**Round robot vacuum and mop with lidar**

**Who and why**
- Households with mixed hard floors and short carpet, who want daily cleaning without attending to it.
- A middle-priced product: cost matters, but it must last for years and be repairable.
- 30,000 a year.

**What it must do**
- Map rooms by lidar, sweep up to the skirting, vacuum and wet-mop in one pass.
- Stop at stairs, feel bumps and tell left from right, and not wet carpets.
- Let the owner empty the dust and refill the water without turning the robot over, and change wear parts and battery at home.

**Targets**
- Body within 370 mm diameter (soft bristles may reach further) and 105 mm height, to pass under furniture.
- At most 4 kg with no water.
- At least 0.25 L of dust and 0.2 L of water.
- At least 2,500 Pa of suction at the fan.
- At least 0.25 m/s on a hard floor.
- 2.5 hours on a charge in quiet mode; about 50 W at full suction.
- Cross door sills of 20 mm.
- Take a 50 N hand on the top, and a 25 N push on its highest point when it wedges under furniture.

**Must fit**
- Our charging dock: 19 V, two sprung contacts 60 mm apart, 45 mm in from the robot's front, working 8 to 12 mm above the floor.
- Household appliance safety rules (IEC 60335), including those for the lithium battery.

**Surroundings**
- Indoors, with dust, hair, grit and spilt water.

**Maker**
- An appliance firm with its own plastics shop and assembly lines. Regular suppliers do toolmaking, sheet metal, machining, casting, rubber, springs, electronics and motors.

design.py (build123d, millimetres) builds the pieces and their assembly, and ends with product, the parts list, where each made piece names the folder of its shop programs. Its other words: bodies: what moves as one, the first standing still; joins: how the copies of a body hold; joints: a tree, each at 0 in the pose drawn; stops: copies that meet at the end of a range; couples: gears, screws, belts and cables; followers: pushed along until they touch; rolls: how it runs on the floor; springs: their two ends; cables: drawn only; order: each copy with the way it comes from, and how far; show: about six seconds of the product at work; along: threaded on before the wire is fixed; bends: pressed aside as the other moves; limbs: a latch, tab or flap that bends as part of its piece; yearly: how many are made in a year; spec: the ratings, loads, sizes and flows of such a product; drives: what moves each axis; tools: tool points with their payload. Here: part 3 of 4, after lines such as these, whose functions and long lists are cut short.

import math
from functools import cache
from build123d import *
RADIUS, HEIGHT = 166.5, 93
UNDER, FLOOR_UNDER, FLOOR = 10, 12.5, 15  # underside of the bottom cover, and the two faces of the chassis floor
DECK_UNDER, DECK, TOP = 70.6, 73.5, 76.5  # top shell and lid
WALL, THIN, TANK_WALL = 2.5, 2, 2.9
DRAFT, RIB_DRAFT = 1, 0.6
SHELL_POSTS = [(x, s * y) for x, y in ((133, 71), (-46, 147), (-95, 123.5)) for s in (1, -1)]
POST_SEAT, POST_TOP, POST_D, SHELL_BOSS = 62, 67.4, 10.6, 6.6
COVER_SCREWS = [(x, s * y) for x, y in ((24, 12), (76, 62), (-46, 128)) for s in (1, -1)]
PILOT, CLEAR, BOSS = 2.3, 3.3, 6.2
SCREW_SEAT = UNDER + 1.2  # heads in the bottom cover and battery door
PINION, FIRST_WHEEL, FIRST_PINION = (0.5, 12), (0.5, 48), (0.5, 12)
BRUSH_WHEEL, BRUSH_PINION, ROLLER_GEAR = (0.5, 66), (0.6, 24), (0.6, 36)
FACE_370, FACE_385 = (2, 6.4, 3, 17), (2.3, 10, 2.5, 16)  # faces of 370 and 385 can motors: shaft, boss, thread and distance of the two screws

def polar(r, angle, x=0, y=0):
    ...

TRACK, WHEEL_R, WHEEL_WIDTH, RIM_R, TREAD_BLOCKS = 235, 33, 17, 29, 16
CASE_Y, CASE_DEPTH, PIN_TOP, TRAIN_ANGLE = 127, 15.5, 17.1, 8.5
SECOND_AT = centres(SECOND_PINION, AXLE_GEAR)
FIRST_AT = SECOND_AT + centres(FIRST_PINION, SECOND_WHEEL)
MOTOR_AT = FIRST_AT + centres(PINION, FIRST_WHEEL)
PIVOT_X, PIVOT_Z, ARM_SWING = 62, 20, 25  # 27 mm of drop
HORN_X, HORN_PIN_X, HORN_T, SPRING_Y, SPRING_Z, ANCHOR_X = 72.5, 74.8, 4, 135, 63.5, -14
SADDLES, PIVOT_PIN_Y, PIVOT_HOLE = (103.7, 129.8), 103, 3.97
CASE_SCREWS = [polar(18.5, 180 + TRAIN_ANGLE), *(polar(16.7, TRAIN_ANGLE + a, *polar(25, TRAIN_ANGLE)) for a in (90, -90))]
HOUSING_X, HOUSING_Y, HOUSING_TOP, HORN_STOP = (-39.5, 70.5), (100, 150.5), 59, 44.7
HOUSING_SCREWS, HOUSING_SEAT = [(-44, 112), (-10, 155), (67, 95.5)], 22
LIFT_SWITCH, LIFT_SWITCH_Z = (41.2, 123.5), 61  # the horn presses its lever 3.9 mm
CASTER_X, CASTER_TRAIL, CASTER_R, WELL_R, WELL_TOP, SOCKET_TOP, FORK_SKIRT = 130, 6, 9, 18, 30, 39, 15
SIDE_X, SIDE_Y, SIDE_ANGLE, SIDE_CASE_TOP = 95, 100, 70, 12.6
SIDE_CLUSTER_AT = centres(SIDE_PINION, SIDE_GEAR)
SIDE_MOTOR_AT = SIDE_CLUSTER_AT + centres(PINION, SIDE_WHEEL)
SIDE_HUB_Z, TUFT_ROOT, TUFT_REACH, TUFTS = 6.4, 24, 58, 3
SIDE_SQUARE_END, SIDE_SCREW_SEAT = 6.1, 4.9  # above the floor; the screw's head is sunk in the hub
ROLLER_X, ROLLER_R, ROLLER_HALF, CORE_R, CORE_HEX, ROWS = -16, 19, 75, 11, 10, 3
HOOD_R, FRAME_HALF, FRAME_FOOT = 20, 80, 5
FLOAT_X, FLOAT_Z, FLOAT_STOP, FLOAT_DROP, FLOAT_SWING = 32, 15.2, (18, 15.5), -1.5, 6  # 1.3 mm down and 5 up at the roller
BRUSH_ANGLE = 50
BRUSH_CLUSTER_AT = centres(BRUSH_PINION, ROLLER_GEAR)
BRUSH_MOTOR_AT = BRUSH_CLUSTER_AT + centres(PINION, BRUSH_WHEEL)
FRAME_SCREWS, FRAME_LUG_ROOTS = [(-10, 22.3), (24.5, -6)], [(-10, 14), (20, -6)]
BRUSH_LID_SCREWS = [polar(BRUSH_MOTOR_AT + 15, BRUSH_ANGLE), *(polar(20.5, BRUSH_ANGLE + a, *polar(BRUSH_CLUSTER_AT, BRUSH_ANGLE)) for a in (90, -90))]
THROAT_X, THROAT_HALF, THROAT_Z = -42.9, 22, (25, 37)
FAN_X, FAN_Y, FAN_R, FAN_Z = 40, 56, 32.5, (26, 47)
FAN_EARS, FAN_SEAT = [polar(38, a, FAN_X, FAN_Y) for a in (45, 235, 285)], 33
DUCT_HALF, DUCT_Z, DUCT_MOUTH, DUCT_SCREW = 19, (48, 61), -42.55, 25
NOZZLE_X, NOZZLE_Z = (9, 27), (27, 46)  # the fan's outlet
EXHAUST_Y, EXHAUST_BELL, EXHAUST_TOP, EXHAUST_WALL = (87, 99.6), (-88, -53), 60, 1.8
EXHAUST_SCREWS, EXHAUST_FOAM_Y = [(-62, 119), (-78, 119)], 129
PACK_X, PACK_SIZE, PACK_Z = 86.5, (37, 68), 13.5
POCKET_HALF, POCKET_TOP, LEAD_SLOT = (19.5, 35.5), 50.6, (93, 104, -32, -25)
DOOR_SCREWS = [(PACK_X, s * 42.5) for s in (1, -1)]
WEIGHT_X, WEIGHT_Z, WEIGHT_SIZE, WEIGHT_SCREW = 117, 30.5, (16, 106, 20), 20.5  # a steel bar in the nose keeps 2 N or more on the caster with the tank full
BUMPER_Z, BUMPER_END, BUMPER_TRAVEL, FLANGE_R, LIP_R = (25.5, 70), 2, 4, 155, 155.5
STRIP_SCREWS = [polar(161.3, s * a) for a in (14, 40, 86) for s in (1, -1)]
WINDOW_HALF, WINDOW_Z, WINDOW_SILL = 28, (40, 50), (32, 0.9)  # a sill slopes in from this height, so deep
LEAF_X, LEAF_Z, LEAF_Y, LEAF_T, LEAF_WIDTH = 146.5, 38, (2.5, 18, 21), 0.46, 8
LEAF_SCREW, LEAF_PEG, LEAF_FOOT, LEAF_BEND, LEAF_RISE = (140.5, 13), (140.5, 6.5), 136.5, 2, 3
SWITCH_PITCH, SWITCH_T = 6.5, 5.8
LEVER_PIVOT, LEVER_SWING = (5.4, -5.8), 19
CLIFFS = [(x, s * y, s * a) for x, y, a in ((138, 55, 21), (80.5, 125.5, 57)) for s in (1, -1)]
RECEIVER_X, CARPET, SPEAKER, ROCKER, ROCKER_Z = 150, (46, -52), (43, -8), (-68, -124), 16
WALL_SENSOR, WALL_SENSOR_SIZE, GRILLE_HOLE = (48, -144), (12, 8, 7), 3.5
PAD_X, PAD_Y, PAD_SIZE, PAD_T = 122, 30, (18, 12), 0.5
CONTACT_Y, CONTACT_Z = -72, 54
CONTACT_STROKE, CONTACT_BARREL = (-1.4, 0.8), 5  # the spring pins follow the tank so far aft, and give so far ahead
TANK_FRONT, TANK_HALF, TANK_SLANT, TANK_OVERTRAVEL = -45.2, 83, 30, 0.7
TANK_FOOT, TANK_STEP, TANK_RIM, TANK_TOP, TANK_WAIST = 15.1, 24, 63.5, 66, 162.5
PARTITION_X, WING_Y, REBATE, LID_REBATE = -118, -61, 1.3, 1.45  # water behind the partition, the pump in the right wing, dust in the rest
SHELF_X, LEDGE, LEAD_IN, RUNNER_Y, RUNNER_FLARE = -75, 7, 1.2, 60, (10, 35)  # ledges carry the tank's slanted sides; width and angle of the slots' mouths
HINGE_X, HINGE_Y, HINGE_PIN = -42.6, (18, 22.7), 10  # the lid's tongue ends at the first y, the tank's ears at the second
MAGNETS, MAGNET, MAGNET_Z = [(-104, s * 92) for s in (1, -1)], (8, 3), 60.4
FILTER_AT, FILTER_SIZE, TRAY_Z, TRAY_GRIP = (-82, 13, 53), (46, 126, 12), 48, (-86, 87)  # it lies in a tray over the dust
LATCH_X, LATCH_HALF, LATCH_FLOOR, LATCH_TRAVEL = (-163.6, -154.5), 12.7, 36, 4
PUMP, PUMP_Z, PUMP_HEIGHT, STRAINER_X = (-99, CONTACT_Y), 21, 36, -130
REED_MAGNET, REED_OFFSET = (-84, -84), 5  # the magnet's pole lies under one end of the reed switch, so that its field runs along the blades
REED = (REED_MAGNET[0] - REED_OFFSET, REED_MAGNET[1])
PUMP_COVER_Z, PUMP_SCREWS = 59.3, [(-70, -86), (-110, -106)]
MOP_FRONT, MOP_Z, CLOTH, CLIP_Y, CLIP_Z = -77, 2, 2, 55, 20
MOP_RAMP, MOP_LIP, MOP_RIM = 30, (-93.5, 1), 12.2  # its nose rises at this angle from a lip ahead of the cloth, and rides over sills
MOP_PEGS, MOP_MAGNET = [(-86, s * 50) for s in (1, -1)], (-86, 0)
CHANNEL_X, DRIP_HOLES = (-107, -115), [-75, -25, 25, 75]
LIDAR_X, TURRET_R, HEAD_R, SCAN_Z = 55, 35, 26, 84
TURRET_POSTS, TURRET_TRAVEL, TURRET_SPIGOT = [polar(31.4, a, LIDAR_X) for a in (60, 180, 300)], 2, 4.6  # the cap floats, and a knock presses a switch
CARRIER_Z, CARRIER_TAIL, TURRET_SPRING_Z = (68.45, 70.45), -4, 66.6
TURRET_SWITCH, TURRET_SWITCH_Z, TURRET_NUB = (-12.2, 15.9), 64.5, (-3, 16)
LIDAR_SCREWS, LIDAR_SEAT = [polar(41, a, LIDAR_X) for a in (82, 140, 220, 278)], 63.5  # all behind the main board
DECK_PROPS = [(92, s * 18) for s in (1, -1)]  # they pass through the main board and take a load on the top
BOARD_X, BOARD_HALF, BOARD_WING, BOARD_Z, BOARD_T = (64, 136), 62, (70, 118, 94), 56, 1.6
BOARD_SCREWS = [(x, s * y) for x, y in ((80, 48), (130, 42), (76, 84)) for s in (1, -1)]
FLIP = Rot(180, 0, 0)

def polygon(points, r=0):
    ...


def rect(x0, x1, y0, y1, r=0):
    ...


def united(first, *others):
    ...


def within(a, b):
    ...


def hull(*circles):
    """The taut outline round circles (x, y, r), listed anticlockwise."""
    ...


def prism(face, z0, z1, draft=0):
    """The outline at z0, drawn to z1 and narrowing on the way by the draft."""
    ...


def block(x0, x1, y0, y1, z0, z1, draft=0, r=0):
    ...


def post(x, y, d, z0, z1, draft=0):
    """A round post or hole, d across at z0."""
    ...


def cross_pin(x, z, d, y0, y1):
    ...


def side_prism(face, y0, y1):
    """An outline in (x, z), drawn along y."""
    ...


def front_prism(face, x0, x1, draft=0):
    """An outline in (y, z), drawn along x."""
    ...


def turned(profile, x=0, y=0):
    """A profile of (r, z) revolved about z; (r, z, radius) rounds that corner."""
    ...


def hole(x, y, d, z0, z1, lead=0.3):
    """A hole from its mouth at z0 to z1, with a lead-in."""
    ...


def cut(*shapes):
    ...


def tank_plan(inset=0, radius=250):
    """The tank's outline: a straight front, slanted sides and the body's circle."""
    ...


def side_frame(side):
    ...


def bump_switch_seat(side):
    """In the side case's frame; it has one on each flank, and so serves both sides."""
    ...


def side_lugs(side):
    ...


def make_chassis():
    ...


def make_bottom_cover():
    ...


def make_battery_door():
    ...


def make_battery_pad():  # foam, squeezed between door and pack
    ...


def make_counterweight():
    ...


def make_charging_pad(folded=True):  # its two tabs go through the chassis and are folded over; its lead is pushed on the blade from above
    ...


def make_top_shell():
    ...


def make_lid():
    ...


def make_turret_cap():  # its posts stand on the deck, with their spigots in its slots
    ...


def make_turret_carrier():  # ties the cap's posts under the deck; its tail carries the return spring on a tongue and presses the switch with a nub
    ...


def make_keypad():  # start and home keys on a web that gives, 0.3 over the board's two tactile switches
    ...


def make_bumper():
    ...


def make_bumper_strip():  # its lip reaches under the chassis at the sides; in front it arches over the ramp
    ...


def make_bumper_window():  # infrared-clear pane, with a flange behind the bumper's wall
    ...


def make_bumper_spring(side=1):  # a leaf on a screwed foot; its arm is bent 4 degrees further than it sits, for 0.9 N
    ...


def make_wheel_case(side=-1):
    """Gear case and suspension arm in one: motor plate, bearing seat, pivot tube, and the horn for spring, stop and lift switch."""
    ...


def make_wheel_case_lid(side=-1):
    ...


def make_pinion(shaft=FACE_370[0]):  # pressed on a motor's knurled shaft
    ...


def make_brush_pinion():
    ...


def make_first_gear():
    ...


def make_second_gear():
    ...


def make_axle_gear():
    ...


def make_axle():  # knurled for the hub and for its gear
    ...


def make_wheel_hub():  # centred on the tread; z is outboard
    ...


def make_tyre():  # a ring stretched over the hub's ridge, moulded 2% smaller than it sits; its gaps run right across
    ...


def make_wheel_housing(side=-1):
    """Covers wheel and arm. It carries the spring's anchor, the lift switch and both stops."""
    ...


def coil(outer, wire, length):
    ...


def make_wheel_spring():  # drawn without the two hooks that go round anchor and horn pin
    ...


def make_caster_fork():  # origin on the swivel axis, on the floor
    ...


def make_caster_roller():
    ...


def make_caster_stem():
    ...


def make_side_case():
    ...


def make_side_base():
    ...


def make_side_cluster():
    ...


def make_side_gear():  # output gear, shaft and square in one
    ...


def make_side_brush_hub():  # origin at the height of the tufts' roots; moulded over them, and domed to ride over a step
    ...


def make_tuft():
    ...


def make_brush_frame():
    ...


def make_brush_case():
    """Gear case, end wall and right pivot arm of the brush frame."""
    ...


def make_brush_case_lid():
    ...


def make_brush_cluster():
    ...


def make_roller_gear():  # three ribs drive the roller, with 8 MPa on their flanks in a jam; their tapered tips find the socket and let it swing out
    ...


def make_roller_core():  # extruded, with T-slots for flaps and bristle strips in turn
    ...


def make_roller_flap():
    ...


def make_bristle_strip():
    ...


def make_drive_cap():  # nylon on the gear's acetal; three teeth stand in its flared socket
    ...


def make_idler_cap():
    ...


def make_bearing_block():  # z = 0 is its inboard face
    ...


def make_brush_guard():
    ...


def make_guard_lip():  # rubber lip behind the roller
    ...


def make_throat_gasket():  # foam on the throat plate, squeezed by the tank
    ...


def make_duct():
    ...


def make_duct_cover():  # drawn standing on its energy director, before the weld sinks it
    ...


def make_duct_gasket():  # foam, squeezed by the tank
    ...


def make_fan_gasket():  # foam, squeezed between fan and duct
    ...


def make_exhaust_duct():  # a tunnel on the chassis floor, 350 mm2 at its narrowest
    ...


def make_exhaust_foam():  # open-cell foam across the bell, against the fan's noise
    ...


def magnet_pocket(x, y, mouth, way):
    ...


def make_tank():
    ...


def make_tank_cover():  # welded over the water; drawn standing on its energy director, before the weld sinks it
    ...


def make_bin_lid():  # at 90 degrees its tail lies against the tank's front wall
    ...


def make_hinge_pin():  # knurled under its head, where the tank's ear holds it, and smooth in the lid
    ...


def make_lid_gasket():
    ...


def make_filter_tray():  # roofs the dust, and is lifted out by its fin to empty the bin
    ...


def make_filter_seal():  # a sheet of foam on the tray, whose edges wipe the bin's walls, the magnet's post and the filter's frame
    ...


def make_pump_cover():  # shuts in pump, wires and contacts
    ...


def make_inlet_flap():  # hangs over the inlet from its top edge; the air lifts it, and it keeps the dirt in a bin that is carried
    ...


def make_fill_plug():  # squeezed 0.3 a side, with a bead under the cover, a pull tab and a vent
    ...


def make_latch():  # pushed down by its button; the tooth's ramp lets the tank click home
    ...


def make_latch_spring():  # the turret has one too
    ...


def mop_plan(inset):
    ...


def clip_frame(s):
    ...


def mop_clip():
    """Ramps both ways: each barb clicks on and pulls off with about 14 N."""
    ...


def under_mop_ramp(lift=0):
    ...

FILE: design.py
def channel_plan(r):
    """From under the pump to the middle, then forking twice: the way to each drip hole is equally long."""
    (x0, y0), (x1, x2), fork = PUMP, CHANNEL_X, sum(DRIP_HOLES[2:]) / 2
    runs = [((x0, y0), (x0, 0)), ((x0, 0), (x1, 0)), ((x1, -fork), (x1, fork)), *(((x1, y), (x2, y)) for y in (fork, -fork)), *(((x2, a), (x2, b)) for a, b in (DRIP_HOLES[:2], DRIP_HOLES[2:]))]
    return united(rect(x0 - r - 2, x0 + r + 2, y0 - r - 2, y0 + r + 2), *(rect(min(a[0], b[0]) - r, max(a[0], b[0]) + r, a[1] - r, b[1] + r) for a, b in runs))


def make_mop_plate():
    floor, inner, (lip_x, lip_z) = MOP_Z + WALL, TANK_WAIST + 0.1, MOP_LIP
    with BuildPart() as plate:
        add([prism(mop_plan(0), MOP_Z, TANK_FOOT, 2), prism(within(mop_plan(0), rect(lip_x - 1.5, lip_x + 3, -150, 150)), lip_z, MOP_Z)])
        cut(prism(mop_plan(2.6), floor, TANK_FOOT, -RIB_DRAFT).cut(under_mop_ramp(2.9)), *(clip_frame(s) * block(inner - 4, inner + 4, -7.5, 7.5, floor, TANK_FOOT, -DRAFT) for s in (1, -1)),
            prism(rect(-200, 0, -150, 150).cut(within(tank_plan(LEDGE + 1), rect(-200, lip_x, -150, 150))).faces()[0], MOP_RIM, TANK_FOOT))  # its sides pass under the chassis' ledges
        # Channels lead the pump's bursts to four drip holes; loose sockets for the tank's pegs; a magnet that holds its nose up and one for the reed switch; a pad for the thumb
        add([prism(channel_plan(2.8).cut(channel_plan(1.2)).faces()[0], floor, floor + 3), *(post(x, y, 7.4, floor - 1, TANK_FOOT, RIB_DRAFT) for x, y in MOP_PEGS),
             *(post(x, y, MAGNET[0] + 3, floor - 1, TANK_FOOT - 0.2, RIB_DRAFT) for x, y in (MOP_MAGNET, REED_MAGNET)), block(-inner - 0.3, LATCH_X[1], -11, 11, MOP_Z, TANK_FOOT, DRAFT),
             *(clip_frame(s) * block(inner - 1, inner + 2.1, -5, 5, MOP_Z, floor) for s in (1, -1))])
        cut(under_mop_ramp(), *(clip_frame(s) * block(inner - 3, inner + 0.1, -5, 5, MOP_Z, floor) for s in (1, -1)), *(post(CHANNEL_X[1], y, 1.2, MOP_Z, floor) for y in DRIP_HOLES),
            *(hole(x, y, 4.2, TANK_FOOT, floor, 0.7).cut(under_mop_ramp(2.9)) for x, y in MOP_PEGS),
            *(h for x, y in (MOP_MAGNET, REED_MAGNET) for h in (magnet_pocket(x, y, TANK_FOOT - 0.2, -1), post(x, y, MAGNET[0] - 1.5, TANK_FOOT - 1, floor, RIB_DRAFT).cut(under_mop_ramp(2.9)))),
            block(0.9 - inner, LATCH_X[1] - THIN, -9, 9, MOP_Z, TANK_FOOT - THIN, DRAFT))
        add([clip_frame(s) * (mop_clip() & block(150, 170, -5, 5, floor, 30, DRAFT)) for s in (1, -1)])
    return plate.part


def make_mop_cloth():  # microfibre with a loop back, drawn with its 3 mm pile pressed to 2 by the floor
    plan = within(mop_plan(0), rect(-200, MOP_LIP[0] - 1.8, -150, 150))
    with BuildPart() as cloth:
        add(prism(plan.fillet_2d(4, plan.vertices().filter_by(lambda v: abs(v.Y) > 1)), MOP_Z - CLOTH, MOP_Z))
    return cloth.part


def board_plan():
    (x0, x1), half, (back, front, tip) = BOARD_X, BOARD_HALF, BOARD_WING
    left = [(x1, half - 12), (x1 - 12, half), (front, half), (front, tip), (back, tip), (back, half), (x0, half)]
    return polygon(left + [(x, -y) for x, y in left[::-1]], 2)


def make_main_board():
    with BuildPart() as board:
        add(prism(board_plan(), 0, BOARD_T))
        cut(block(*LEAD_SLOT, 0, BOARD_T, r=2), *(post(x, y, 3.2, 0, BOARD_T) for x, y in BOARD_SCREWS), *(post(x, y, 7, 0, BOARD_T) for x, y in DECK_PROPS))
    return board.part


# ---------------------------------------------------------------- bought parts
def pan_screw(d, length, head, height, point):
    with BuildPart() as screw:
        add(turned([(0, -length), (d / 10 if point > 1 else 0.38 * d, -length), (d / 2, point - length), (d / 2, 0), (head / 2, 0), (head / 2, 0.5 * height), (0.32 * head, height), (0, height)]))
        cut(*(Rot(0, 0, a) * block(-0.26 * head, 0.26 * head, -0.3, 0.3, height, 0.45 * height) for a in (0, 90)))
    return screw.part


def dowel(d, length):
    with BuildPart() as pin:
        Cylinder(d / 2, length, align=(Align.CENTER, Align.CENTER, Align.MIN))
        chamfer(pin.edges().filter_by(GeomType.CIRCLE), d / 10)
    return pin.part


def bearing(bore, split, outside, width):
    """The inner and the outer ring."""
    return coil(split, (split - bore) / 2, width), coil(outside, (outside - split) / 2 - 0.05, width)


def motor_can(d, length, face, encoder=False):
    """The face is at z = 0 and the shaft points to +z."""
    shaft, boss, thread, apart = face
    bore = shaft / 2 + 0.03
    with BuildPart() as can:
        add(turned([(bore, 1.5), (boss / 2, 1.5), (boss / 2, 0), (d / 2, 0, 0.8), (d / 2, -length, 0.5), (bore, -length), (bore, 3 - length), (d / 2 - 3, 3 - length), (d / 2 - 3, -6), (bore, -6)]))
        cut(*(post(0, s * apart / 2, thread, 0, -5) for s in (1, -1)))
        if encoder:  # Hall board with its socket
            add([post(0, 0, 9, 1 - length, -1 - length), post(0, 0, d - 1, -1 - length, -2.4 - length), block(8, 11, -4.5, 4.5, -2 - length, -6 - length)])
            cut(post(0, 0, 2 * bore, 3 - length, -3 - length))
        else:
            add([block(s * 8 - 0.25, s * 8 + 0.25, -1.2, 1.2, 1 - length, -3 - length) for s in (1, -1)])
    return can.part


def motor_rotor(d, length, face, shaft, encoder=False):
    with BuildPart() as rotor:
        add([post(0, 0, face[0], shaft, -length - (3 if encoder else 0)), post(0, 0, d - 7, -6.15, 3.15 - length)])
        if encoder:  # magnet disc
            add(post(0, 0, 14, -2.9 - length, -5.4 - length))
    return rotor.part


WHEEL_MOTOR, SIDE_MOTOR, BRUSH_MOTOR = (24.4, 30.8, FACE_370), (24.4, 19, FACE_370), (27.7, 38, FACE_385)  # can diameter, length and face


def make_fan_housing():  # origin on the fan's axis, on the floor
    (low, high), (x0, x1), mouth = FAN_Z, (x - FAN_X for x in NOZZLE_X), EXHAUST_Y[0] + 2 - FAN_Y
    with BuildPart() as fan:
        add([post(0, 0, 2 * FAN_R, low, high), post(0, 0, 28, low, 17), block(x0, x1, 10, mouth, *NOZZLE_Z), *(post(0, s * DUCT_SCREW, 7, high - 1, DUCT_Z[0]) for s in (1, -1)),
             *(prism(hull((x - FAN_X, y - FAN_Y, 4), ((x - FAN_X) * 0.8, (y - FAN_Y) * 0.8, 4)), FAN_SEAT, FAN_SEAT + WALL) for x, y in FAN_EARS)])
        cut(post(-0.5, -0.5, 2 * FAN_R - 3.6, low + 2, high - 6), post(0, 0, 24, high - 7, high), block(x0 + 1.5, x1 - 1.5, 11.5, mouth, NOZZLE_Z[0] + 1.5, high - 6), post(0, 0, 22, low + 3, 19), post(0, 0, 3.06, 17, 20),
            *(post(0, s * DUCT_SCREW, 3, DUCT_Z[0], DUCT_Z[0] - 5.5) for s in (1, -1)), *(post(x - FAN_X, y - FAN_Y, CLEAR, FAN_SEAT, FAN_SEAT + WALL) for x, y in FAN_EARS))
    return fan.part


def make_fan_impeller():
    low, high = FAN_Z
    with BuildPart() as impeller:
        add([post(0, 0, 3, 17, 20), post(0, 0, 21, 19.15, low + 5), post(0, 0, 58, low + 4, low + 5.2), turned([(12, high - 6.15), (12, high - 7.2), (29, high - 9.8), (29, high - 8.8)])])
        add([Rot(0, 0, a) * Pos(12, 0) * Rot(0, 0, 50) * block(0, 18.5, -0.4, 0.4, low + 5, high - 8.9) for a in range(0, 360, 40)])
    return impeller.part


def make_lidar_base():  # origin on the scan axis, on the floor; the pod holds its motor and belt pulley
    low = LIDAR_SEAT - WALL
    with BuildPart() as base:
        add([prism(hull((0, 0, 34), (-42, 0, 13)), low, 67), post(-42, 0, 24.4, low + 1, 50), block(30, 38, -5, 5, low + 1, 66),
             *(prism(hull((x - LIDAR_X, y, 4), ((x - LIDAR_X) * 0.7, y * 0.7, 4)), low, LIDAR_SEAT) for x, y in LIDAR_SCREWS)])
        cut(post(0, 0, 25.1, 67, low + 1.5), post(0, 0, 50, 65.8, low + 1.5), *(post(x - LIDAR_X, y, CLEAR, low, LIDAR_SEAT) for x, y in LIDAR_SCREWS))
    return base.part


def make_lidar_head():
    with BuildPart() as head:
        add(turned([(0, 62.65), (24, 62.65), (24, 65.65), (12.5, 65.65), (12.5, 70), (HEAD_R - 1, 70), (HEAD_R, 76), (HEAD_R - 0.5, HEIGHT - 3.2, 1.5), (0, HEIGHT - 3.2)]))
        cut(*(front_prism(hull((y - w, SCAN_Z, 3.6), (y + w, SCAN_Z, 3.6)), 30, 17) for y, w in ((-11, 1), (9, 3))))
        add([Pos(16, y, SCAN_Z) * Rot(0, 90, 0) * post(0, 0, d, 0, 4) for y, d in ((-11, 5), (9, 6.4))])  # laser and receiver lens
    return head.part


def make_battery():
    size, length = PACK_SIZE
    with BuildPart() as pack:
        add([cross_pin(x, size / 2 + z, 18.9, -length / 2, length / 2) for x in (-9.05, 9.05) for z in (-9.05, 9.05)])
        add(block(-size / 2 + 1, size / 2 - 1, -length / 2, length / 2, 9, size - 9))
        add([block(-9, 9, -length / 2, length / 2, 1, size - 1), block(LEAD_SLOT[0] - PACK_X, LEAD_SLOT[1] - PACK_X, *LEAD_SLOT[2:], size - 10, size)])  # with its contact plate
    return pack.part


def make_battery_socket():  # its flange lies between the pocket's roof and the board, so the pack needs no plug
    x0, x1, y0, y1 = LEAD_SLOT
    with BuildPart() as socket:
        add([block(x0 + 0.1, x1 - 0.1, y0 + 0.1, y1 - 0.1, POCKET_TOP + 0.5, BOARD_Z - 1, r=2), block(x0 - 2, x1 + 2, y0 - 2, y1 + 2, POCKET_TOP + THIN, BOARD_Z - 0.1, r=2),
             *(post((x0 + x1) / 2 + 3 * k, (y0 + y1) / 2, 2, PACK_Z + PACK_SIZE[0], POCKET_TOP + 1) for k in (-1, 0, 1))])
    return socket.part


def make_switch_body():  # lies flat; origin between its two holes, lever toward +x
    with BuildPart() as switch:
        add([block(-2, 5.2, -6.4, 6.4, 0, SWITCH_T), block(4, 6, -6.4, -5.2, 0, SWITCH_T), *(block(-4.5, -1, y - 0.2, y + 0.2, 2.4, 3.4) for y in (-5, 0, 5))])
        cut(*(post(0, s * SWITCH_PITCH / 2, 2.3, 0, SWITCH_T) for s in (1, -1)), block(5.2, 7, -7, -5, 0.85, 4.95), post(*LEVER_PIVOT, 0.7, 0, SWITCH_T))
    return switch.part


def make_switch_lever():  # the switch's own spring holds it out
    with BuildPart() as lever:
        add([post(*LEVER_PIVOT, 0.6, 0, SWITCH_T), Pos(*LEVER_PIVOT) * Rot(0, 0, -LEVER_SWING) * block(-0.18, 0.18, 0, 14.2, 0.9, 4.9)])
    return lever.part


def make_cliff_sensor():  # z = 0 lies on the chassis floor
    with BuildPart() as sensor:
        add([block(-3.5, 3.5, -6.5, 6.5, 0, 10), block(-2.4, 2.4, -4.9, 4.9, 1, -2.5, r=1), block(-2, 2, -4, 4, 9, 13)])
        cut(*(post(0, y, 3.2, -2.5, -1.5) for y in (-2.6, 2.6)))
    return sensor.part


def make_carpet_sensor():
    with BuildPart() as sensor:
        add(turned([(0, -2.5), (6.7, -2.5), (6.9, -2.1), (6.9, 0), (8.5, 0), (8.5, 8), (3, 8), (3, 11), (0, 11)]))
    return sensor.part


def make_wall_sensor():  # z = 0 lies on the wheel housing; it looks along -y
    length, width, height = WALL_SENSOR_SIZE
    with BuildPart() as sensor:
        add(block(-length / 2, length / 2, -width / 2, width / 2, 0, height))
        cut(*(cross_pin(x, height / 2, 4, -width / 2, 1 - width / 2) for x in (-2.8, 2.8)))
    return sensor.part


def make_dock_receiver():
    with BuildPart() as receiver:
        add([block(-2.5, 4, -7, 7, 0, SWITCH_T), block(2.6, 4, -7, 7, 0, 9), *(Pos(3, y, 5) * Rot(0, 90, 0) * post(0, 0, 4.4, 0, 3) for y in (-3.5, 3.5))])
        cut(*(post(0, s * SWITCH_PITCH / 2, 2.3, 0, SWITCH_T) for s in (1, -1)))
    return receiver.part


def make_speaker():
    with BuildPart() as speaker:
        add(turned([(0, 1.5), (12, 1), (12, 0), (14, 0), (14, 3), (8, 4), (8, 7), (0, 7)]))
    return speaker.part


def make_rocker():
    with BuildPart() as rocker:
        add([block(-10.5, 10.5, -7.5, 7.5, 0, 2), block(-9.5, 9.5, -6.35, 6.35, 0, -11), side_prism(polygon([(-8, 1), (8, 1), (8.3, 5), (-8, 3)]), -5, 5), *(block(x - 0.4, x + 0.4, -2.4, 2.4, -11, -17.1) for x in (-3.5, 3.5))])
    return rocker.part


def make_pump():  # z = 0 lies on its collar; its outlet points down and its inlet aft
    inlet = Pos(0, 0, CONTACT_Z - PUMP_Z) * Rot(0, -90, 0)
    with BuildPart() as pump:
        add([turned([(0, -8), (2.2, -8), (2.5, -7.4), (2.5, 0), (7.4, 0), (7.4, 22), (8, 22), (8, PUMP_HEIGHT, 0.8), (0, PUMP_HEIGHT)]), inlet * post(0, 0, 2.3, 7, 14)])
        cut(post(0, 0, 2, -8, 4), inlet * post(0, 0, 1.3, 6, 14))
    return pump.part


def make_hose():  # from the pump through the partition and down to the strainer
    bend = PARTITION_X - 3 - STRAINER_X
    with BuildPart() as hose:
        with BuildLine(Plane.XZ.offset(-CONTACT_Y)) as way:
            FilletPolyline((PUMP[0] - 8.5, CONTACT_Z), (STRAINER_X, CONTACT_Z), (STRAINER_X, TANK_FOOT + TANK_WALL + 8), radius=bend)
        with BuildSketch(Plane((PUMP[0] - 8.5, CONTACT_Y, CONTACT_Z), z_dir=(-1, 0, 0))):
            Circle(2)
            Circle(1, mode=Mode.SUBTRACT)
        sweep(path=way.line)
    return hose.part


def make_strainer():  # z = 0 lies on the tank's floor
    with BuildPart() as strainer:
        add(turned([(0, 0), (4.5, 0, 0.5), (4.5, 7.5, 1), (1.15, 7.5), (1.15, 13), (0.65, 13), (0.65, 2), (0, 2)]))
    return strainer.part


def make_reed_switch():  # z = 0 lies on the tank's floor
    with BuildPart() as reed:
        add(block(-7, 7, -1.6, 1.6, 0, 3.2))
    return reed.part


def contact_block(depth, back=1.5):
    """A moulded block with a flange and two tails; x = 0 is the flange, the contacts point to -x."""
    return [block(0, 1.5, -8, 8, -3, 5), block(-depth, back, -5.9, 5.9, -2.9, 2.9), *contact_pins(1.2, back - 0.5, back + 2.5)]


def contact_pins(d, x0, x1):
    return [Pos(0, y, 0) * Rot(0, 90, 0) * post(0, 0, d, x0, x1) for y in (-3, 3)]


def make_tank_contacts():
    with BuildPart() as contacts:
        add([*contact_block(TANK_WALL - 0.2), *contact_pins(4, 0, -TANK_WALL)])
    return contacts.part


def make_bay_contacts():
    with BuildPart() as contacts:
        add(contact_block(2.2, CONTACT_BARREL))
        cut(block(-1.5, 1.6, -4.5, 4.5, -1.4, 1.4), *contact_pins(2.1, 0, -3))
    return contacts.part


def make_bay_contact_pins():  # the unit's own springs hold them out
    with BuildPart() as pins:
        add([block(0, 0.6, -4.4, 4.4, -1.3, 1.3), *contact_pins(2, 0.4, -2.9)])
    return pins.part


def make_filter():  # 300 cm2 of pleated medium behind a face of 53; origin in its middle
    x, y, z = (size / 2 for size in FILTER_SIZE)
    pleats = [((y - 1) * (k / 41 - 1), z - 2.9 if k % 2 else 0.5 - z) for k in range(83)]
    with BuildPart() as hepa:
        add(block(-x, x, -y, y, -z, z))
        cut(block(1.5 - x, x - 1.5, 1.5 - y, y - 1.5, -z, z))
        add(front_prism(polygon(pleats + [(u, v + 2.4) for u, v in pleats[::-1]]), 1 - x, x - 1))
    return hepa.part


def make_magnet():
    with BuildPart() as magnet:
        add(post(0, 0, MAGNET[0], 0, MAGNET[1]))
    return magnet.part


# ---------------------------------------------------------------- places
SIDES = (1, -1)  # left, right


def across(x, y, z, way):
    """A frame whose z runs along +y or -y."""
    return Location(Plane((x, y, z), x_dir=(1, 0, 0), z_dir=(0, way, 0)))


def case_frame(s):
    return across(0, s * CASE_Y, WHEEL_R, s)


def train_frame(s):
    return case_frame(s) * Rot(0, 0, -s * TRAIN_ANGLE)


def facing_aft(x, y, z):
    """A frame on a drafted wall, whose z runs aft."""
    return Pos(x, y, z) * Rot(0, RIB_DRAFT, 0) * Location(Plane((0, 0, 0), x_dir=(0, -1, 0), z_dir=(-1, 0, 0)))


BRUSH_FRAME = across(ROLLER_X, -FRAME_HALF, ROLLER_R, -1)
BRUSH_TRAIN = BRUSH_FRAME * Rot(0, 0, BRUSH_ANGLE)
ROLLER_FRAME = BRUSH_TRAIN * Pos(0, 0, -FRAME_HALF)
IDLER_FRAME = across(ROLLER_X, ROLLER_HALF + 3.3, ROLLER_R, 1) * Rot(0, 0, 180)

# Sockets on the main board: x, y and the angle of the row of pins
PLUGS = {f"{hand} {name}": (x, s * y, angle) for hand, s in (("left", 1), ("right", -1)) for name, (x, y, angle) in
         {"wheel": (73.5, 70, 90), "lift": (84.5, 89.5, 0), "outer cliff": (103, 89.5, 0), "bump": (112, 89.5, 0), "inner cliff": (115.5, 57, 0)}.items()}
PLUGS |= {"pads": (131.5, 0, 90), "receiver": (131.5, 14, 90), "lidar": (95, 47, 0), "turret": (68.5, 59, 0), "carpet": (77.5, -57, 0), "speaker": (86, -57, 0), "wall": (93, -89.5, 0)}
POWER_PLUGS = {"fan": (68.5, 48, 90), "brush": (68.5, -47, 90), "battery": (106, -46, 0), "rocker": (97.25, -66, 0)}
POWER_PLUGS |= {"pump": (68.5, -58, 0), "left side brush": (114, 74, 90), "right side brush": (114, -74, 90)}  # the plugs of switches and speaker don't fit them


def plug_pins(socket, count):
    """JST XH at 2.5, 3 A a pin, for power, with two pins a pole for the brush and three for the battery; PH at 2 for the rest."""
    x, y, angle = (PLUGS | POWER_PLUGS)[socket]
    return [polar((k - (count - 1) / 2) * (2.5 if socket in POWER_PLUGS else 2), angle, x, y) for k in range(count)]


# Microswitches: left and right lift, left and right bump, turret. Each is placed on its seat, and the right ones lie on their other face
OVER = Pos(0, 0, SWITCH_T) * FLIP

SWITCH_SEATS = [Pos(*LIFT_SWITCH, LIFT_SWITCH_Z), Pos(LIFT_SWITCH[0], -LIFT_SWITCH[1], LIFT_SWITCH_Z), side_frame(1) * bump_switch_seat(1), side_frame(-1) * bump_switch_seat(-1) * Rot(0, 0, 180),
                Pos(*TURRET_SWITCH, TURRET_SWITCH_Z) * FLIP]
SWITCHES = [seat * OVER if k % 2 else seat for k, seat in enumerate(SWITCH_SEATS)]


if __name__ == "__main__":
    screw, motor_screw, brush_motor_screw = pan_screw(2.9, 9.5, 5.5, 2.4, 2.3), pan_screw(3, 6, 5.6, 2.4, 0.4), pan_screw(2.5, 6, 5, 2.1, 0.35)
    short_screw, small_screw, long_screw = (pan_screw(2.2, length, 4.2, 1.8, 1.8) for length in (6.5, 9.5, 13))
    gear_pin, side_pin, pivot_pin, hinge_pin, magnet = dowel(2, 16), dowel(2, 12), dowel(4, 32), make_hinge_pin(), make_magnet()
    wheel_bearing, drive_bearing, idler_bearing = bearing(5, 6.9, 11, 5), bearing(8, 10.6, 16, 5), bearing(4, 5.6, 9, 4)
    pinion, first_gear, second_gear, axle_gear, axle, hub, tyre = make_pinion(), make_first_gear(), make_second_gear(), make_axle_gear(), make_axle(), make_wheel_hub(), make_tyre()
    wheel_can, wheel_rotor, side_can, side_rotor = motor_can(*WHEEL_MOTOR, True), motor_rotor(*WHEEL_MOTOR, 7, True), motor_can(*SIDE_MOTOR), motor_rotor(*SIDE_MOTOR, 7)
    side_case, side_base, side_cluster, side_gear, side_hub, tuft = make_side_case(), make_side_base(), make_side_cluster(), make_side_gear(), make_side_brush_hub(), make_tuft()
    wheel_spring, switch_body, switch_lever, cliff, pad, flap, bristles = make_wheel_spring(), make_switch_body(), make_switch_lever(), make_cliff_sensor(), make_charging_pad(), make_roller_flap(), make_bristle_strip()
    side_motor = [side_frame(s) * Pos(SIDE_MOTOR_AT, 0, SIDE_CASE_TOP) * FLIP for s in SIDES]
    motor_faces = [*((train_frame(s) * Pos(MOTOR_AT, 0, 0), WALL) for s in SIDES), *((place, THIN) for place in side_motor)]
    latch_spring, weight_screw, bay_contacts = make_latch_spring(), pan_screw(2.9, 32, 5.5, 2.4, 2.3), Pos(TANK_FRONT + 2.75, CONTACT_Y, CONTACT_Z)
    assembly = Compound(children=[
        make_chassis(),  # Chassis-1
        make_bottom_cover(),  # Bottom cover-1
        make_battery_door(),  # Battery door-1
        Pos(PACK_X, 0, FLOOR_UNDER) * make_battery_pad(),  # Battery pad-1
        Pos(PACK_X, 0, PACK_Z) * make_battery(),  # Battery-1
        make_battery_socket(),  # Battery socket-1
        Pos(WEIGHT_X, 0, WEIGHT_Z) * make_counterweight(),  # Counterweight-1
        *[Pos(PAD_X, s * PAD_Y, UNDER) * pad for s in SIDES],  # Charging pad
        make_top_shell(),  # Top shell-1
        make_lid(),  # Lid-1
        make_turret_cap(),  # Turret cap-1
        make_turret_carrier(),  # Turret carrier-1
        make_keypad(),  # Keypad-1
        Pos(LIDAR_X, 0, 0) * make_lidar_base(),  # Lidar base-1
        Pos(LIDAR_X, 0, 0) * make_lidar_head(),  # Lidar head-1
        Pos(0, 0, BOARD_Z) * make_main_board(),  # Main board-1
        make_bumper(),  # Bumper-1
        make_bumper_strip(),  # Bumper strip-1
        make_bumper_window(),  # Bumper window-1
        make_bumper_spring(1),  # Left bumper spring-1
        make_bumper_spring(-1),  # Right bumper spring-1
        *[place * switch_body for place in SWITCHES],  # Microswitch
        *[place * switch_lever for place in SWITCHES],  # Microswitch lever
        *[Pos(x, y, FLOOR) * Rot(0, 0, a) * cliff for x, y, a in CLIFFS],  # Cliff sensor
        Pos(*CARPET, FLOOR) * make_carpet_sensor(),  # Carpet sensor-1
        Pos(*WALL_SENSOR, HOUSING_TOP) * make_wall_sensor(),  # Wall sensor-1
        Pos(RECEIVER_X, 0, WINDOW_Z[0]) * make_dock_receiver(),  # Dock receiver-1
        Pos(*SPEAKER, FLOOR) * make_speaker(),  # Speaker-1
        Pos(*ROCKER, ROCKER_Z) * Rot(180, 0, 90) * make_rocker(),  # Main switch-1
        case_frame(1) * make_wheel_case(1),  # Left wheel case-1
        case_frame(-1) * make_wheel_case(-1),  # Right wheel case-1
        case_frame(1) * make_wheel_case_lid(1),  # Left wheel case lid-1
        case_frame(-1) * make_wheel_case_lid(-1),  # Right wheel case lid-1
        make_wheel_housing(1),  # Left wheel housing-1
        make_wheel_housing(-1),  # Right wheel housing-1
        *[train_frame(s) * Pos(MOTOR_AT, 0, 0) * wheel_can for s in SIDES],  # Wheel motor
        *[train_frame(s) * Pos(MOTOR_AT, 0, 0) * wheel_rotor for s in SIDES],  # Wheel motor rotor
        *[train_frame(s) * Pos(MOTOR_AT, 0, 3) * pinion for s in SIDES],  # Pinion
        *[train_frame(s) * Pos(FIRST_AT, 0, 0) * first_gear for s in SIDES],  # First gear
        *[train_frame(s) * Pos(SECOND_AT, 0, 0) * second_gear for s in SIDES],  # Second gear
        *[train_frame(s) * axle_gear for s in SIDES],  # Axle gear
        *[train_frame(s) * Pos(at, 0, 0.9) * gear_pin for s in SIDES for at in (FIRST_AT, SECOND_AT)],  # Gear pin
        *[case_frame(s) * axle for s in SIDES],  # Axle
        *[case_frame(s) * Pos(0, 0, -6) * wheel_bearing[0] for s in SIDES],  # Wheel bearing inner
        *[case_frame(s) * Pos(0, 0, -6) * wheel_bearing[1] for s in SIDES],  # Wheel bearing outer
        *[across(0, s * TRACK / 2, WHEEL_R, s) * hub for s in SIDES],  # Wheel hub
        *[across(0, s * TRACK / 2, WHEEL_R, s) * tyre for s in SIDES],  # Tyre
        *[across(PIVOT_X, s * PIVOT_PIN_Y, PIVOT_Z, s) * pivot_pin for s in SIDES],  # Pivot pin
        *[Pos(ANCHOR_X + 2, s * SPRING_Y, SPRING_Z) * Rot(0, 90, 0) * wheel_spring for s in SIDES],  # Wheel spring
        Pos(CASTER_X, 0, 0) * make_caster_fork(),  # Caster fork-1
        Pos(CASTER_X, 0, 0) * make_caster_stem(),  # Caster stem-1
        across(CASTER_X - CASTER_TRAIL, 0, CASTER_R, 1) * make_caster_roller(),  # Caster roller-1
        across(CASTER_X - CASTER_TRAIL, -9, CASTER_R, 1) * dowel(3, 18),  # Caster axle-1
        *[side_frame(s) * side_case for s in SIDES],  # Side case
        *[side_frame(s) * side_base for s in SIDES],  # Side base
        *[place * side_can for place in side_motor],  # Side motor
        *[place * side_rotor for place in side_motor],  # Side motor rotor
        *[place * Pos(0, 0, 2.9) * pinion for place in side_motor],  # Pinion
        *[side_frame(s) * Pos(SIDE_CLUSTER_AT, 0, 0) * side_cluster for s in SIDES],  # Side cluster
        *[side_frame(s) * Pos(SIDE_CLUSTER_AT, 0, 0) * side_pin for s in SIDES],  # Side pin
        *[side_frame(s) * side_gear for s in SIDES],  # Side gear
        *[side_frame(s) * Pos(0, 0, SIDE_HUB_Z - FLOOR) * side_hub for s in SIDES],  # Side brush hub
        *[side_frame(s) * Pos(0, 0, SIDE_HUB_Z - FLOOR) * Rot(0, 0, k * 360 / TUFTS) * tuft for s in SIDES for k in range(TUFTS)],  # Tuft
        make_brush_frame(),  # Brush frame-1
        BRUSH_FRAME * make_brush_case(),  # Brush case-1
        BRUSH_FRAME * make_brush_case_lid(),  # Brush case lid-1
        BRUSH_TRAIN * Pos(BRUSH_MOTOR_AT, 0, 0) * motor_can(*BRUSH_MOTOR),  # Brush motor-1
        BRUSH_TRAIN * Pos(BRUSH_MOTOR_AT, 0, 0) * motor_rotor(*BRUSH_MOTOR, 15),  # Brush motor rotor-1
        BRUSH_TRAIN * Pos(BRUSH_MOTOR_AT, 0, 11.3) * make_brush_pinion(),  # Brush pinion-1
        BRUSH_TRAIN * Pos(BRUSH_CLUSTER_AT, 0, 0) * make_brush_cluster(),  # Brush cluster-1
        BRUSH_TRAIN * Pos(BRUSH_CLUSTER_AT, 0, 1) * gear_pin,  # Gear pin
        BRUSH_TRAIN * make_roller_gear(),  # Roller gear-1
        BRUSH_FRAME * Pos(0, 0, 1) * drive_bearing[0],  # Drive bearing inner-1
        BRUSH_FRAME * Pos(0, 0, 1) * drive_bearing[1],  # Drive bearing outer-1
        ROLLER_FRAME * make_roller_core(),  # Roller core-1
        *[ROLLER_FRAME * Rot(0, 0, k * 360 / ROWS) * flap for k in range(ROWS)],  # Roller flap
        *[ROLLER_FRAME * Rot(0, 0, (k + 0.5) * 360 / ROWS) * bristles for k in range(ROWS)],  # Bristle strip
        ROLLER_FRAME * Pos(0, 0, ROLLER_HALF) * make_drive_cap(),  # Drive cap-1
        ROLLER_FRAME * FLIP * Pos(0, 0, ROLLER_HALF) * make_idler_cap(),  # Idler cap-1
        IDLER_FRAME * Pos(0, 0, -10) * dowel(4, 14),  # Roller pin-1
        IDLER_FRAME * idler_bearing[0],  # Idler bearing inner-1
        IDLER_FRAME * idler_bearing[1],  # Idler bearing outer-1
        IDLER_FRAME * make_bearing_block(),  # Bearing block-1
        make_brush_guard(),  # Brush guard-1
        across(ROLLER_X - 16.5, 0, 0, -1) * make_guard_lip(),  # Guard lip-1
        facing_aft(THROAT_X, 0, FLOOR) * Pos(0, -FLOOR) * make_throat_gasket(),  # Throat gasket-1
        Pos(FAN_X, FAN_Y, 0) * make_fan_housing(),  # Fan housing-1
        Pos(FAN_X, FAN_Y, 0) * make_fan_impeller(),  # Fan impeller-1
        Pos(FAN_X, FAN_Y, FAN_Z[1]) * make_fan_gasket(),  # Fan gasket-1
        make_exhaust_duct(),  # Exhaust duct-1
        across(sum(EXHAUST_BELL) / 2, EXHAUST_FOAM_Y, (FLOOR + EXHAUST_TOP - EXHAUST_WALL) / 2, 1) * make_exhaust_foam(),  # Exhaust foam-1
        make_duct(),  # Duct-1
        make_duct_cover(),  # Duct cover-1
        facing_aft(DUCT_MOUTH, FAN_Y, DUCT_Z[0]) * Pos(0, 7.3) * make_duct_gasket(),  # Duct gasket-1
        make_tank(),  # Tank-1
        make_tank_cover(),  # Tank cover-1
        make_bin_lid(),  # Bin lid-1
        make_lid_gasket(),  # Lid gasket-1
        *[across(HINGE_X, s * (HINGE_Y[1] - HINGE_PIN), TANK_RIM, s) * hinge_pin for s in SIDES],  # Hinge pin
        *[Pos(x, y, z) * magnet for z in (MAGNET_Z - 0.1 - MAGNET[1], MAGNET_Z + 0.1) for x, y in MAGNETS],  # Magnet
        Pos(*MOP_MAGNET, TANK_FOOT) * magnet,  # Magnet
        *[Pos(x, y, TANK_FOOT - 0.2 - MAGNET[1]) * magnet for x, y in (MOP_MAGNET, REED_MAGNET)],  # Magnet
        make_inlet_flap(),  # Inlet flap-1
        make_fill_plug(),  # Fill plug-1
        make_latch(),  # Latch-1
        Pos(sum(LATCH_X) / 2, 0, LATCH_FLOOR) * latch_spring,  # Latch spring-1
        Pos(CARRIER_TAIL, 0, TURRET_SPRING_Z) * Rot(0, -90, 0) * latch_spring,  # Latch spring-2
        Pos(*FILTER_AT) * make_filter(),  # Filter-1
        make_filter_tray(),  # Filter tray-1
        make_filter_seal(),  # Filter seal-1
        Pos(*PUMP, PUMP_Z) * make_pump(),  # Pump-1
        make_hose(),  # Hose-1
        Pos(STRAINER_X, CONTACT_Y, TANK_FOOT + TANK_WALL) * make_strainer(),  # Strainer-1
        Pos(*REED, TANK_FOOT + TANK_WALL) * make_reed_switch(),  # Reed switch-1
        make_pump_cover(),  # Pump cover-1
        Pos(TANK_FRONT - TANK_WALL - 0.15, CONTACT_Y, CONTACT_Z) * Rot(0, 0, 180) * make_tank_contacts(),  # Tank contacts-1
        bay_contacts * make_bay_contacts(),  # Bay contacts-1
        bay_contacts * make_bay_contact_pins(),  # Bay contact pins-1
        make_mop_plate(),  # Mop plate-1
        make_mop_cloth(),  # Mop cloth-1
        *[Pos(x, y, POST_SEAT - WALL) * FLIP * screw for x, y in SHELL_POSTS],  # Shell screw
        *[Pos(x, y, LIDAR_SEAT - WALL) * FLIP * screw for x, y in LIDAR_SCREWS],  # Lidar screw
        *[Pos(x, y, CARRIER_Z[0] + 0.6) * FLIP * small_screw for x, y in TURRET_POSTS],  # Turret screw
        *[Pos(x, y, BOARD_Z + BOARD_T) * screw for x, y in BOARD_SCREWS],  # Board screw
        *[Pos(x, y, FAN_SEAT + WALL) * screw for x, y in FAN_EARS],  # Fan screw
        *[Pos(x, y, EXHAUST_TOP) * screw for x, y in EXHAUST_SCREWS],  # Exhaust screw
        *[Pos(WEIGHT_X, s * WEIGHT_SCREW, WEIGHT_Z + WEIGHT_SIZE[2]) * weight_screw for s in SIDES],  # Weight screw
        *[Pos(x, y, PUMP_COVER_Z + THIN) * small_screw for x, y in PUMP_SCREWS],  # Pump screw
        *[Pos(x, s * y, HOUSING_SEAT + THIN) * screw for s in SIDES for x, y in HOUSING_SCREWS],  # Housing screw
        *[Pos(x, y, FLOOR + SIDE_CASE_TOP) * screw for s in SIDES for x, y in side_lugs(s)],  # Side case screw
        *[Pos(x, y, SCREW_SEAT) * FLIP * small_screw for x, y in COVER_SCREWS + DOOR_SCREWS],  # Cover screw
        *[Pos(x, y, BUMPER_Z[0] - THIN) * FLIP * small_screw for x, y in STRIP_SCREWS],  # Strip screw
        *[case_frame(s) * Pos(x, -s * y, CASE_DEPTH + THIN) * small_screw for s in SIDES for x, y in CASE_SCREWS],  # Lid screw
        *[BRUSH_FRAME * Pos(x, y, CASE_DEPTH + THIN) * small_screw for x, y in BRUSH_LID_SCREWS],  # Lid screw
        *[BRUSH_FRAME * Pos(x, y, WALL) * small_screw for x, y in FRAME_SCREWS],  # Frame screw
        *[seat * Pos(0, (-1) ** k * -SWITCH_PITCH / 2, SWITCH_T) * long_screw for k, seat in enumerate(SWITCH_SEATS)],  # Switch screw
        Pos(RECEIVER_X, -SWITCH_PITCH / 2, WINDOW_Z[0] + SWITCH_T) * long_screw,  # Receiver screw-1
        *[Pos(LEAF_SCREW[0], s * LEAF_SCREW[1], LEAF_Z + LEAF_T) * short_screw for s in SIDES],  # Spring screw
        *[Pos(SIDE_X, s * SIDE_Y, SIDE_SCREW_SEAT) * FLIP * short_screw for s in SIDES],  # Brush screw
        *[place * Pos(0, e * FACE_370[3] / 2, plate) * motor_screw for place, plate in motor_faces for e in (1, -1)],  # Motor screw
        *[BRUSH_TRAIN * Pos(BRUSH_MOTOR_AT, e * FACE_385[3] / 2, WALL) * brush_motor_screw for e in (1, -1)],  # Brush motor screw
        *[Pos(FAN_X, FAN_Y + e * DUCT_SCREW, DUCT_Z[0] + THIN) * motor_screw for e in (1, -1)],  # Duct screw
    ])


# ---------------------------------------------------------------- product
def made(name, material, finish, **more):
    return {name: {"folder": name.lower().replace(" ", "_"), "material": material, "finish": finish, **more}}


def unit(names, title, material, finish, grams, **more):
    """A bought unit: its fixed part, and its moving part if it has one."""
    return {name: {"bought": title, "material": material, "finish": finish, "grams": g, **(more if k == 0 else {})} for k, (name, g) in enumerate(zip(names, grams))}


def copies(name, *numbers):
    return [f"{name}-{n}" for n in numbers]


def each(name, first, last):
    return copies(name, *range(first, last + 1))


def point(place):
    return [round(v, 3) for v in place.position]


def hinge(name, on, at, axis, **more):
    return {"name": name, "type": "hinge", "on": on, "moves": name, "at": list(at), "axis": list(axis), **more}


def switch_hinge(name, copy):
    place = SWITCHES[copy - 1] * Pos(*LEVER_PIVOT, SWITCH_T / 2)
    return hinge(name, "frame", point(place), [round(v) for v in place.z_axis.direction], range=[0, LEVER_SWING])


def mesh(follows, drive, follower, driver, between):
    return {"follows": follows, "drive": drive, "ratio": -driver[1] / follower[1], "between": between}


def step(names, way=None, travel=60, **more):
    return {"put": [names] if isinstance(names, str) else names, **({"from": list(way), "travel": travel} if way else {}), **more}


def tapped(d, apart, top=0, depth=5):
    return [{"male": False, "d": d, "pitch": {2.5: 0.45, 3: 0.5}[d], "from": [0, e * apart / 2, top], "to": [0, e * apart / 2, top - depth]} for e in (1, -1)]


UP, DOWN, AFT, AHEAD = (0, 0, 1), (0, 0, -1), (-1, 0, 0), (1, 0, 0)
X_AXIS, Y_AXIS, Z_AXIS = (1, 0, 0), (0, 1, 0), (0, 0, 1)
BLACK, GLOSS, GREY, BLUE, WHITE = "#1b1b1d plastic", "#0e0e10 plastic", "#3d3e42 plastic", "#5f92b8 plastic", "white plastic"
POM = "acetal (POM)"
HANDS = (("left", "Left", 1, 1), ("right", "Right", -1, 2))  # in joint names, in piece names, side, copy number

pieces = {}
for name in ("Bottom cover", "Top shell", "Bumper", "Bumper strip", "Brush frame"):
    pieces |= made(name, "PC-ABS", BLACK)
for name in ("Left wheel case", "Right wheel case", "Left wheel case lid", "Right wheel case lid", "Brush case", "Brush case lid", "Side case", "Side base", "Axle gear"):
    pieces |= made(name, "PA6-GF30", BLACK)
for name in ("Duct", "Duct cover", "Exhaust duct", "Roller core", "Filter tray", "Pump cover"):
    pieces |= made(name, "ABS", BLACK)
for name in ("Left wheel housing", "Right wheel housing", "Brush guard"):
    pieces |= made(name, "PC-ABS", GREY)
for name in ("Tank", "Tank cover", "Bin lid"):
    pieces |= made(name, "PC", BLUE)
for name in ("Pinion", "Brush pinion", "Second gear", "Side gear", "Roller gear"):
    pieces |= made(name, POM, WHITE)
for name in ("First gear", "Side cluster", "Brush cluster", "Caster roller", "Drive cap"):
    pieces |= made(name, "PA6", WHITE)
for name in ("Wheel hub", "Caster fork", "Turret carrier", "Idler cap", "Bearing block"):
    pieces |= made(name, POM, GREY)
for name in ("Battery pad", "Fan gasket", "Duct gasket", "Throat gasket", "Lid gasket", "Filter seal", "Exhaust foam"):
    pieces |= made(name, "foam", "dark grey foam")
for name in ("Left bumper spring", "Right bumper spring"):
    pieces |= made(name, "stainless spring steel 301", "stainless steel", flexible=True)
for name, material, finish in (("Lid", "PC", GLOSS), ("Mop plate", "PC-ABS", "#64809b plastic"), ("Turret cap", "PC-ABS", GLOSS), ("Chassis", "PC-ABS V0", BLACK), ("Battery door", "PC-ABS V0", BLACK), ("Bumper window", "PC", "#1a0608 plastic"), ("Keypad", "silicone", "#2a2a2d rubber"),
                               ("Tyre", "TPU", "#2e2f31 rubber"), ("Side brush hub", "TPU", "black rubber"), ("Roller flap", "TPE", "#4f7fa3 rubber"), ("Guard lip", "rubber NR", "black rubber"),
                               ("Inlet flap", "rubber EPDM", "black rubber"), ("Fill plug", "silicone", "#3f7fa8 rubber"), ("Latch", POM, "#4fb4dc plastic"), ("Mop cloth", "fabric", "#8797a8 fabric"),
                               ("Axle", "cold-heading steel C10C", "zinc steel"), ("Caster stem", "cold-heading steel C10C", "zinc steel"), ("Wheel spring", "spring steel", "steel"),
                               ("Latch spring", "stainless steel 304", "stainless steel"), ("Hinge pin", "stainless steel 304", "stainless steel"), ("Main board", "FR4", "green"), ("Counterweight", "mild steel S235", "zinc steel")):
    pieces |= made(name, material, finish)
pieces |= made("Charging pad", "brass C260", "nickel", set=True)
for size, names in (("TAPPING 2.9x9.5", ("Shell screw", "Lidar screw", "Board screw", "Fan screw", "Housing screw", "Side case screw", "Exhaust screw")), ("TAPPING 2.9x32", ("Weight screw",)),
                    ("TAPPING 2.2x9.5", ("Turret screw", "Cover screw", "Strip screw", "Lid screw", "Frame screw", "Pump screw")), ("TAPPING 2.2x13", ("Switch screw", "Receiver screw")), ("TAPPING 2.2x6.5", ("Spring screw", "Brush screw")),
                    ("ISO7045 M3x6", ("Motor screw", "Duct screw")), ("ISO7045 M2.5x6", ("Brush motor screw",)), ("ISO2338 2x16", ("Gear pin",)), ("ISO2338 2x12", ("Side pin",)),
                    ("ISO2338 4x32", ("Pivot pin",)), ("ISO2338 4x14", ("Roller pin",)), ("ISO2338 3x18", ("Caster axle",)), ("MAGNET 8x3", ("Magnet",)), ("SWITCH rocker", ("Main switch",)),
                    ("BEARING 685", ("Wheel bearing inner", "Wheel bearing outer")), ("BEARING 688", ("Drive bearing inner", "Drive bearing outer")), ("BEARING 684", ("Idler bearing inner", "Idler bearing outer"))):
    pieces |= {name: {"bought": size} for name in names}
pieces |= unit(("Wheel motor", "Wheel motor rotor"), "DC motor 370, 12 V 6 W 5200 rpm, with knurled shaft and Hall encoder", "steel", "zinc steel", (42, 18), threads=tapped(*FACE_370[2:]))
pieces |= unit(("Side motor", "Side motor rotor"), "DC motor 24.4 x 19, 12 V 1.5 W 4800 rpm, with knurled shaft", "steel", "zinc steel", (22, 8), threads=tapped(*FACE_370[2:]))
pieces |= unit(("Brush motor", "Brush motor rotor"), "DC motor 385, 14.4 V 12 W 9900 rpm, with knurled shaft", "steel", "zinc steel", (56, 24), threads=tapped(*FACE_385[2:]))
pieces |= unit(("Fan housing", "Fan impeller"), "brushless fan motor 14.4 V 28 W with impeller, volute and driver, 3100 Pa at 21000 rpm", "PBT", GREY, (140, 45), threads=tapped(3, 2 * DUCT_SCREW, DUCT_Z[0], 5.5))
pieces |= unit(("Lidar base", "Lidar head"), "360 degree lidar 5 V 2 W, with motor, belt and bearing", "PC", BLACK, (125, 60))
pieces |= unit(("Microswitch", "Microswitch lever"), "microswitch 12.8 x 5.8 with hinged lever, 30 V 1 A", "PBT", BLACK, (1, 0.1))
pieces["Microswitch lever"] |= {"material": "stainless spring steel 301", "finish": "stainless steel"}
pieces |= unit(("Battery",), "lithium-ion battery pack 4S1P 18650, 14.4 V 2600 mAh, with protection board, thermistor and contact plate", "steel", "#2f62b8 plastic", (210,))
pieces |= unit(("Battery socket",), "3-pin spring contact battery connector 10 A", "PBT", BLACK, (2,))
pieces |= unit(("Cliff sensor",), "infrared reflex sensor 3.3 V", "PC", BLACK, (3,))
pieces |= unit(("Carpet sensor",), "ultrasonic carpet sensor 3.3 V 300 kHz", "PBT", BLACK, (5,))
pieces |= unit(("Wall sensor",), "infrared distance sensor 3.3 V", "PC", BLACK, (2,))
pieces |= unit(("Dock receiver",), "infrared receiver module 3.3 V 38 kHz", "PC", BLACK, (2,))
pieces |= unit(("Speaker",), "speaker 28 mm 8 ohm 1 W", "steel", "blackened steel", (9,))
pieces |= unit(("Pump",), "diaphragm dosing pump 5 V 2 W with check valves", "ABS", WHITE, (22,))
pieces |= unit(("Hose",), "silicone hose 2 x 4", "silicone", "white rubber", (0.5,), flexible=True, tube=4)
pieces |= unit(("Strainer",), "porous suction strainer 9 mm with barb", "HDPE", WHITE, (0.4,))
pieces |= unit(("Reed switch",), "moulded reed switch 1 A, bridged by 10 kohm", "PBT", BLACK, (0.3,))
pieces |= unit(("Tank contacts",), "sealed 2-pin contact plate connector 1 A", "PBT", BLACK, (1.5,))
pieces |= unit(("Bay contacts", "Bay contact pins"), "2-pin spring contact connector 1 A, 2.5 mm stroke", "PBT", BLACK, (1.2, 0.3))
pieces |= unit(("Filter",), "pleated HEPA filter 126 x 46 x 12 with mesh", "ABS", WHITE, (22,))
pieces |= unit(("Tuft",), "nylon bristle tuft 3 x 44", "PA6", "#2a2a2d plastic", (0.3,), flexible=True)
pieces |= unit(("Bristle strip",), "nylon strip brush 150 x 11", "PA6", GREY, (4,))

bodies = {"frame": ["Chassis-1"], "bumper": ["Bumper-1", "Bumper strip-1", "Bumper window-1", *each("Strip screw", 1, 6)], "lidar": ["Lidar head-1"], "fan": ["Fan impeller-1"],
          "turret": ["Turret cap-1", "Turret carrier-1", *each("Turret screw", 1, 3)], "turret switch": ["Microswitch lever-5"], "bay contacts": ["Bay contact pins-1"],
          "caster swivel": ["Caster fork-1", "Caster stem-1", "Caster axle-1"], "caster roller": ["Caster roller-1"],
          "brush float": ["Brush frame-1", "Brush case-1", "Brush case lid-1", "Brush motor-1", "Gear pin-5", "Drive bearing outer-1", "Idler bearing outer-1", "Bearing block-1", "Brush guard-1", "Guard lip-1",
                          *each("Lid screw", 7, 9), *each("Frame screw", 1, 2), *each("Brush motor screw", 1, 2)],
          "roller": ["Roller core-1", "Roller gear-1", "Drive bearing inner-1", "Idler bearing inner-1", "Drive cap-1", "Idler cap-1", "Roller pin-1", *each("Roller flap", 1, ROWS), *each("Bristle strip", 1, ROWS)],
          "brush cluster": ["Brush cluster-1"], "brush rotor": ["Brush motor rotor-1", "Brush pinion-1"],
          "tank": ["Tank-1", "Tank cover-1", "Hinge pin-1", "Hinge pin-2", "Fill plug-1", "Filter-1", "Filter tray-1", "Filter seal-1", "Inlet flap-1", *copies("Magnet", 1, 2, 5, 6, 7),
                   "Pump-1", "Hose-1", "Strainer-1", "Reed switch-1", "Pump cover-1", *each("Pump screw", 1, 2), "Tank contacts-1", "Mop plate-1", "Mop cloth-1", "Latch spring-1"], "latch": ["Latch-1"], "bin lid": ["Bin lid-1", "Lid gasket-1", "Magnet-3", "Magnet-4"]}
# The bumper floats in its ears: it goes aft, and a hit on a flank turns it, so that only the near switch closes
joints = [{"name": "bumper", "type": "slide", "on": "frame", "moves": "bumper", "at": [SHELL_POSTS[0][0], 0, POST_TOP + 1], "axis": AFT, "range": [0, BUMPER_TRAVEL]},
          {"name": "turret", "type": "slide", "on": "frame", "moves": "turret", "at": [LIDAR_X, 0, DECK - 1], "axis": AFT, "range": [0, TURRET_TRAVEL]}, switch_hinge("turret switch", 5),
          {"name": "bay contacts", "type": "slide", "on": "frame", "moves": "bay contacts", "at": [TANK_FRONT + 1, CONTACT_Y, CONTACT_Z], "axis": AHEAD, "range": list(CONTACT_STROKE)},
          hinge("lidar", "frame", (LIDAR_X, 0, 68), Z_AXIS), hinge("fan", "frame", (FAN_X, FAN_Y, 18), Z_AXIS),
          hinge("caster swivel", "frame", (CASTER_X, 0, WELL_TOP + 3), Z_AXIS), hinge("caster roller", "caster swivel", (CASTER_X - CASTER_TRAIL, 0, CASTER_R), Y_AXIS),
          hinge("brush float", "frame", (FLOAT_X, 0, FLOAT_Z), Y_AXIS, range=[FLOAT_DROP, FLOAT_SWING], holds_by="load", lifted=True), hinge("roller", "brush float", (ROLLER_X, 0, ROLLER_R), Y_AXIS),
          hinge("brush cluster", "brush float", point(BRUSH_TRAIN * Pos(BRUSH_CLUSTER_AT, 0, 11)), Y_AXIS), hinge("brush rotor", "brush float", point(BRUSH_TRAIN * Pos(BRUSH_MOTOR_AT, 0, 0)), Y_AXIS),
          {"name": "tank", "type": "slide", "on": "frame", "moves": "tank", "at": [SHELF_X + 12, 0, FLOOR], "axis": AFT, "range": [-TANK_OVERTRAVEL, 130], "comes_out": True, "after": {"latch": LATCH_TRAVEL}},
          {"name": "latch", "type": "slide", "on": "tank", "moves": "latch", "at": [sum(LATCH_X) / 2, 0, 50], "axis": DOWN, "range": [0, LATCH_TRAVEL]},
          hinge("bin lid", "tank", (HINGE_X, 0, TANK_RIM), Y_AXIS, range=[0, 90], after={"latch": LATCH_TRAVEL, "tank": 130})]
couples = [mesh("brush cluster", "roller", BRUSH_PINION, ROLLER_GEAR, ["Brush cluster-1", "Roller gear-1"]), mesh("brush rotor", "brush cluster", PINION, BRUSH_WHEEL, ["Brush pinion-1", "Brush cluster-1"])]
stops = [*({"joint": "bumper", "at": at, "between": ["Bumper-1", "Chassis-1"]} for at in (0, BUMPER_TRAVEL)), *({"joint": "turret", "at": at, "between": ["Turret cap-1", "Top shell-1"]} for at in (0, TURRET_TRAVEL)),
         {"joint": "brush float", "at": FLOAT_DROP, "between": ["Brush frame-1", "Bottom cover-1"]}, {"joint": "brush float", "at": FLOAT_SWING, "between": ["Brush frame-1", "Chassis-1"]},
         {"joint": "tank", "at": -TANK_OVERTRAVEL, "between": ["Tank-1", "Chassis-1"]}, {"joint": "latch", "at": 0, "between": ["Latch-1", "Tank cover-1"]},
         {"joint": "latch", "at": LATCH_TRAVEL, "between": ["Latch-1", "Tank-1"]}, {"joint": "bin lid", "at": 0, "between": ["Bin lid-1", "Tank-1"]}, {"joint": "bin lid", "at": 90, "between": ["Bin lid-1", "Tank-1"]}]
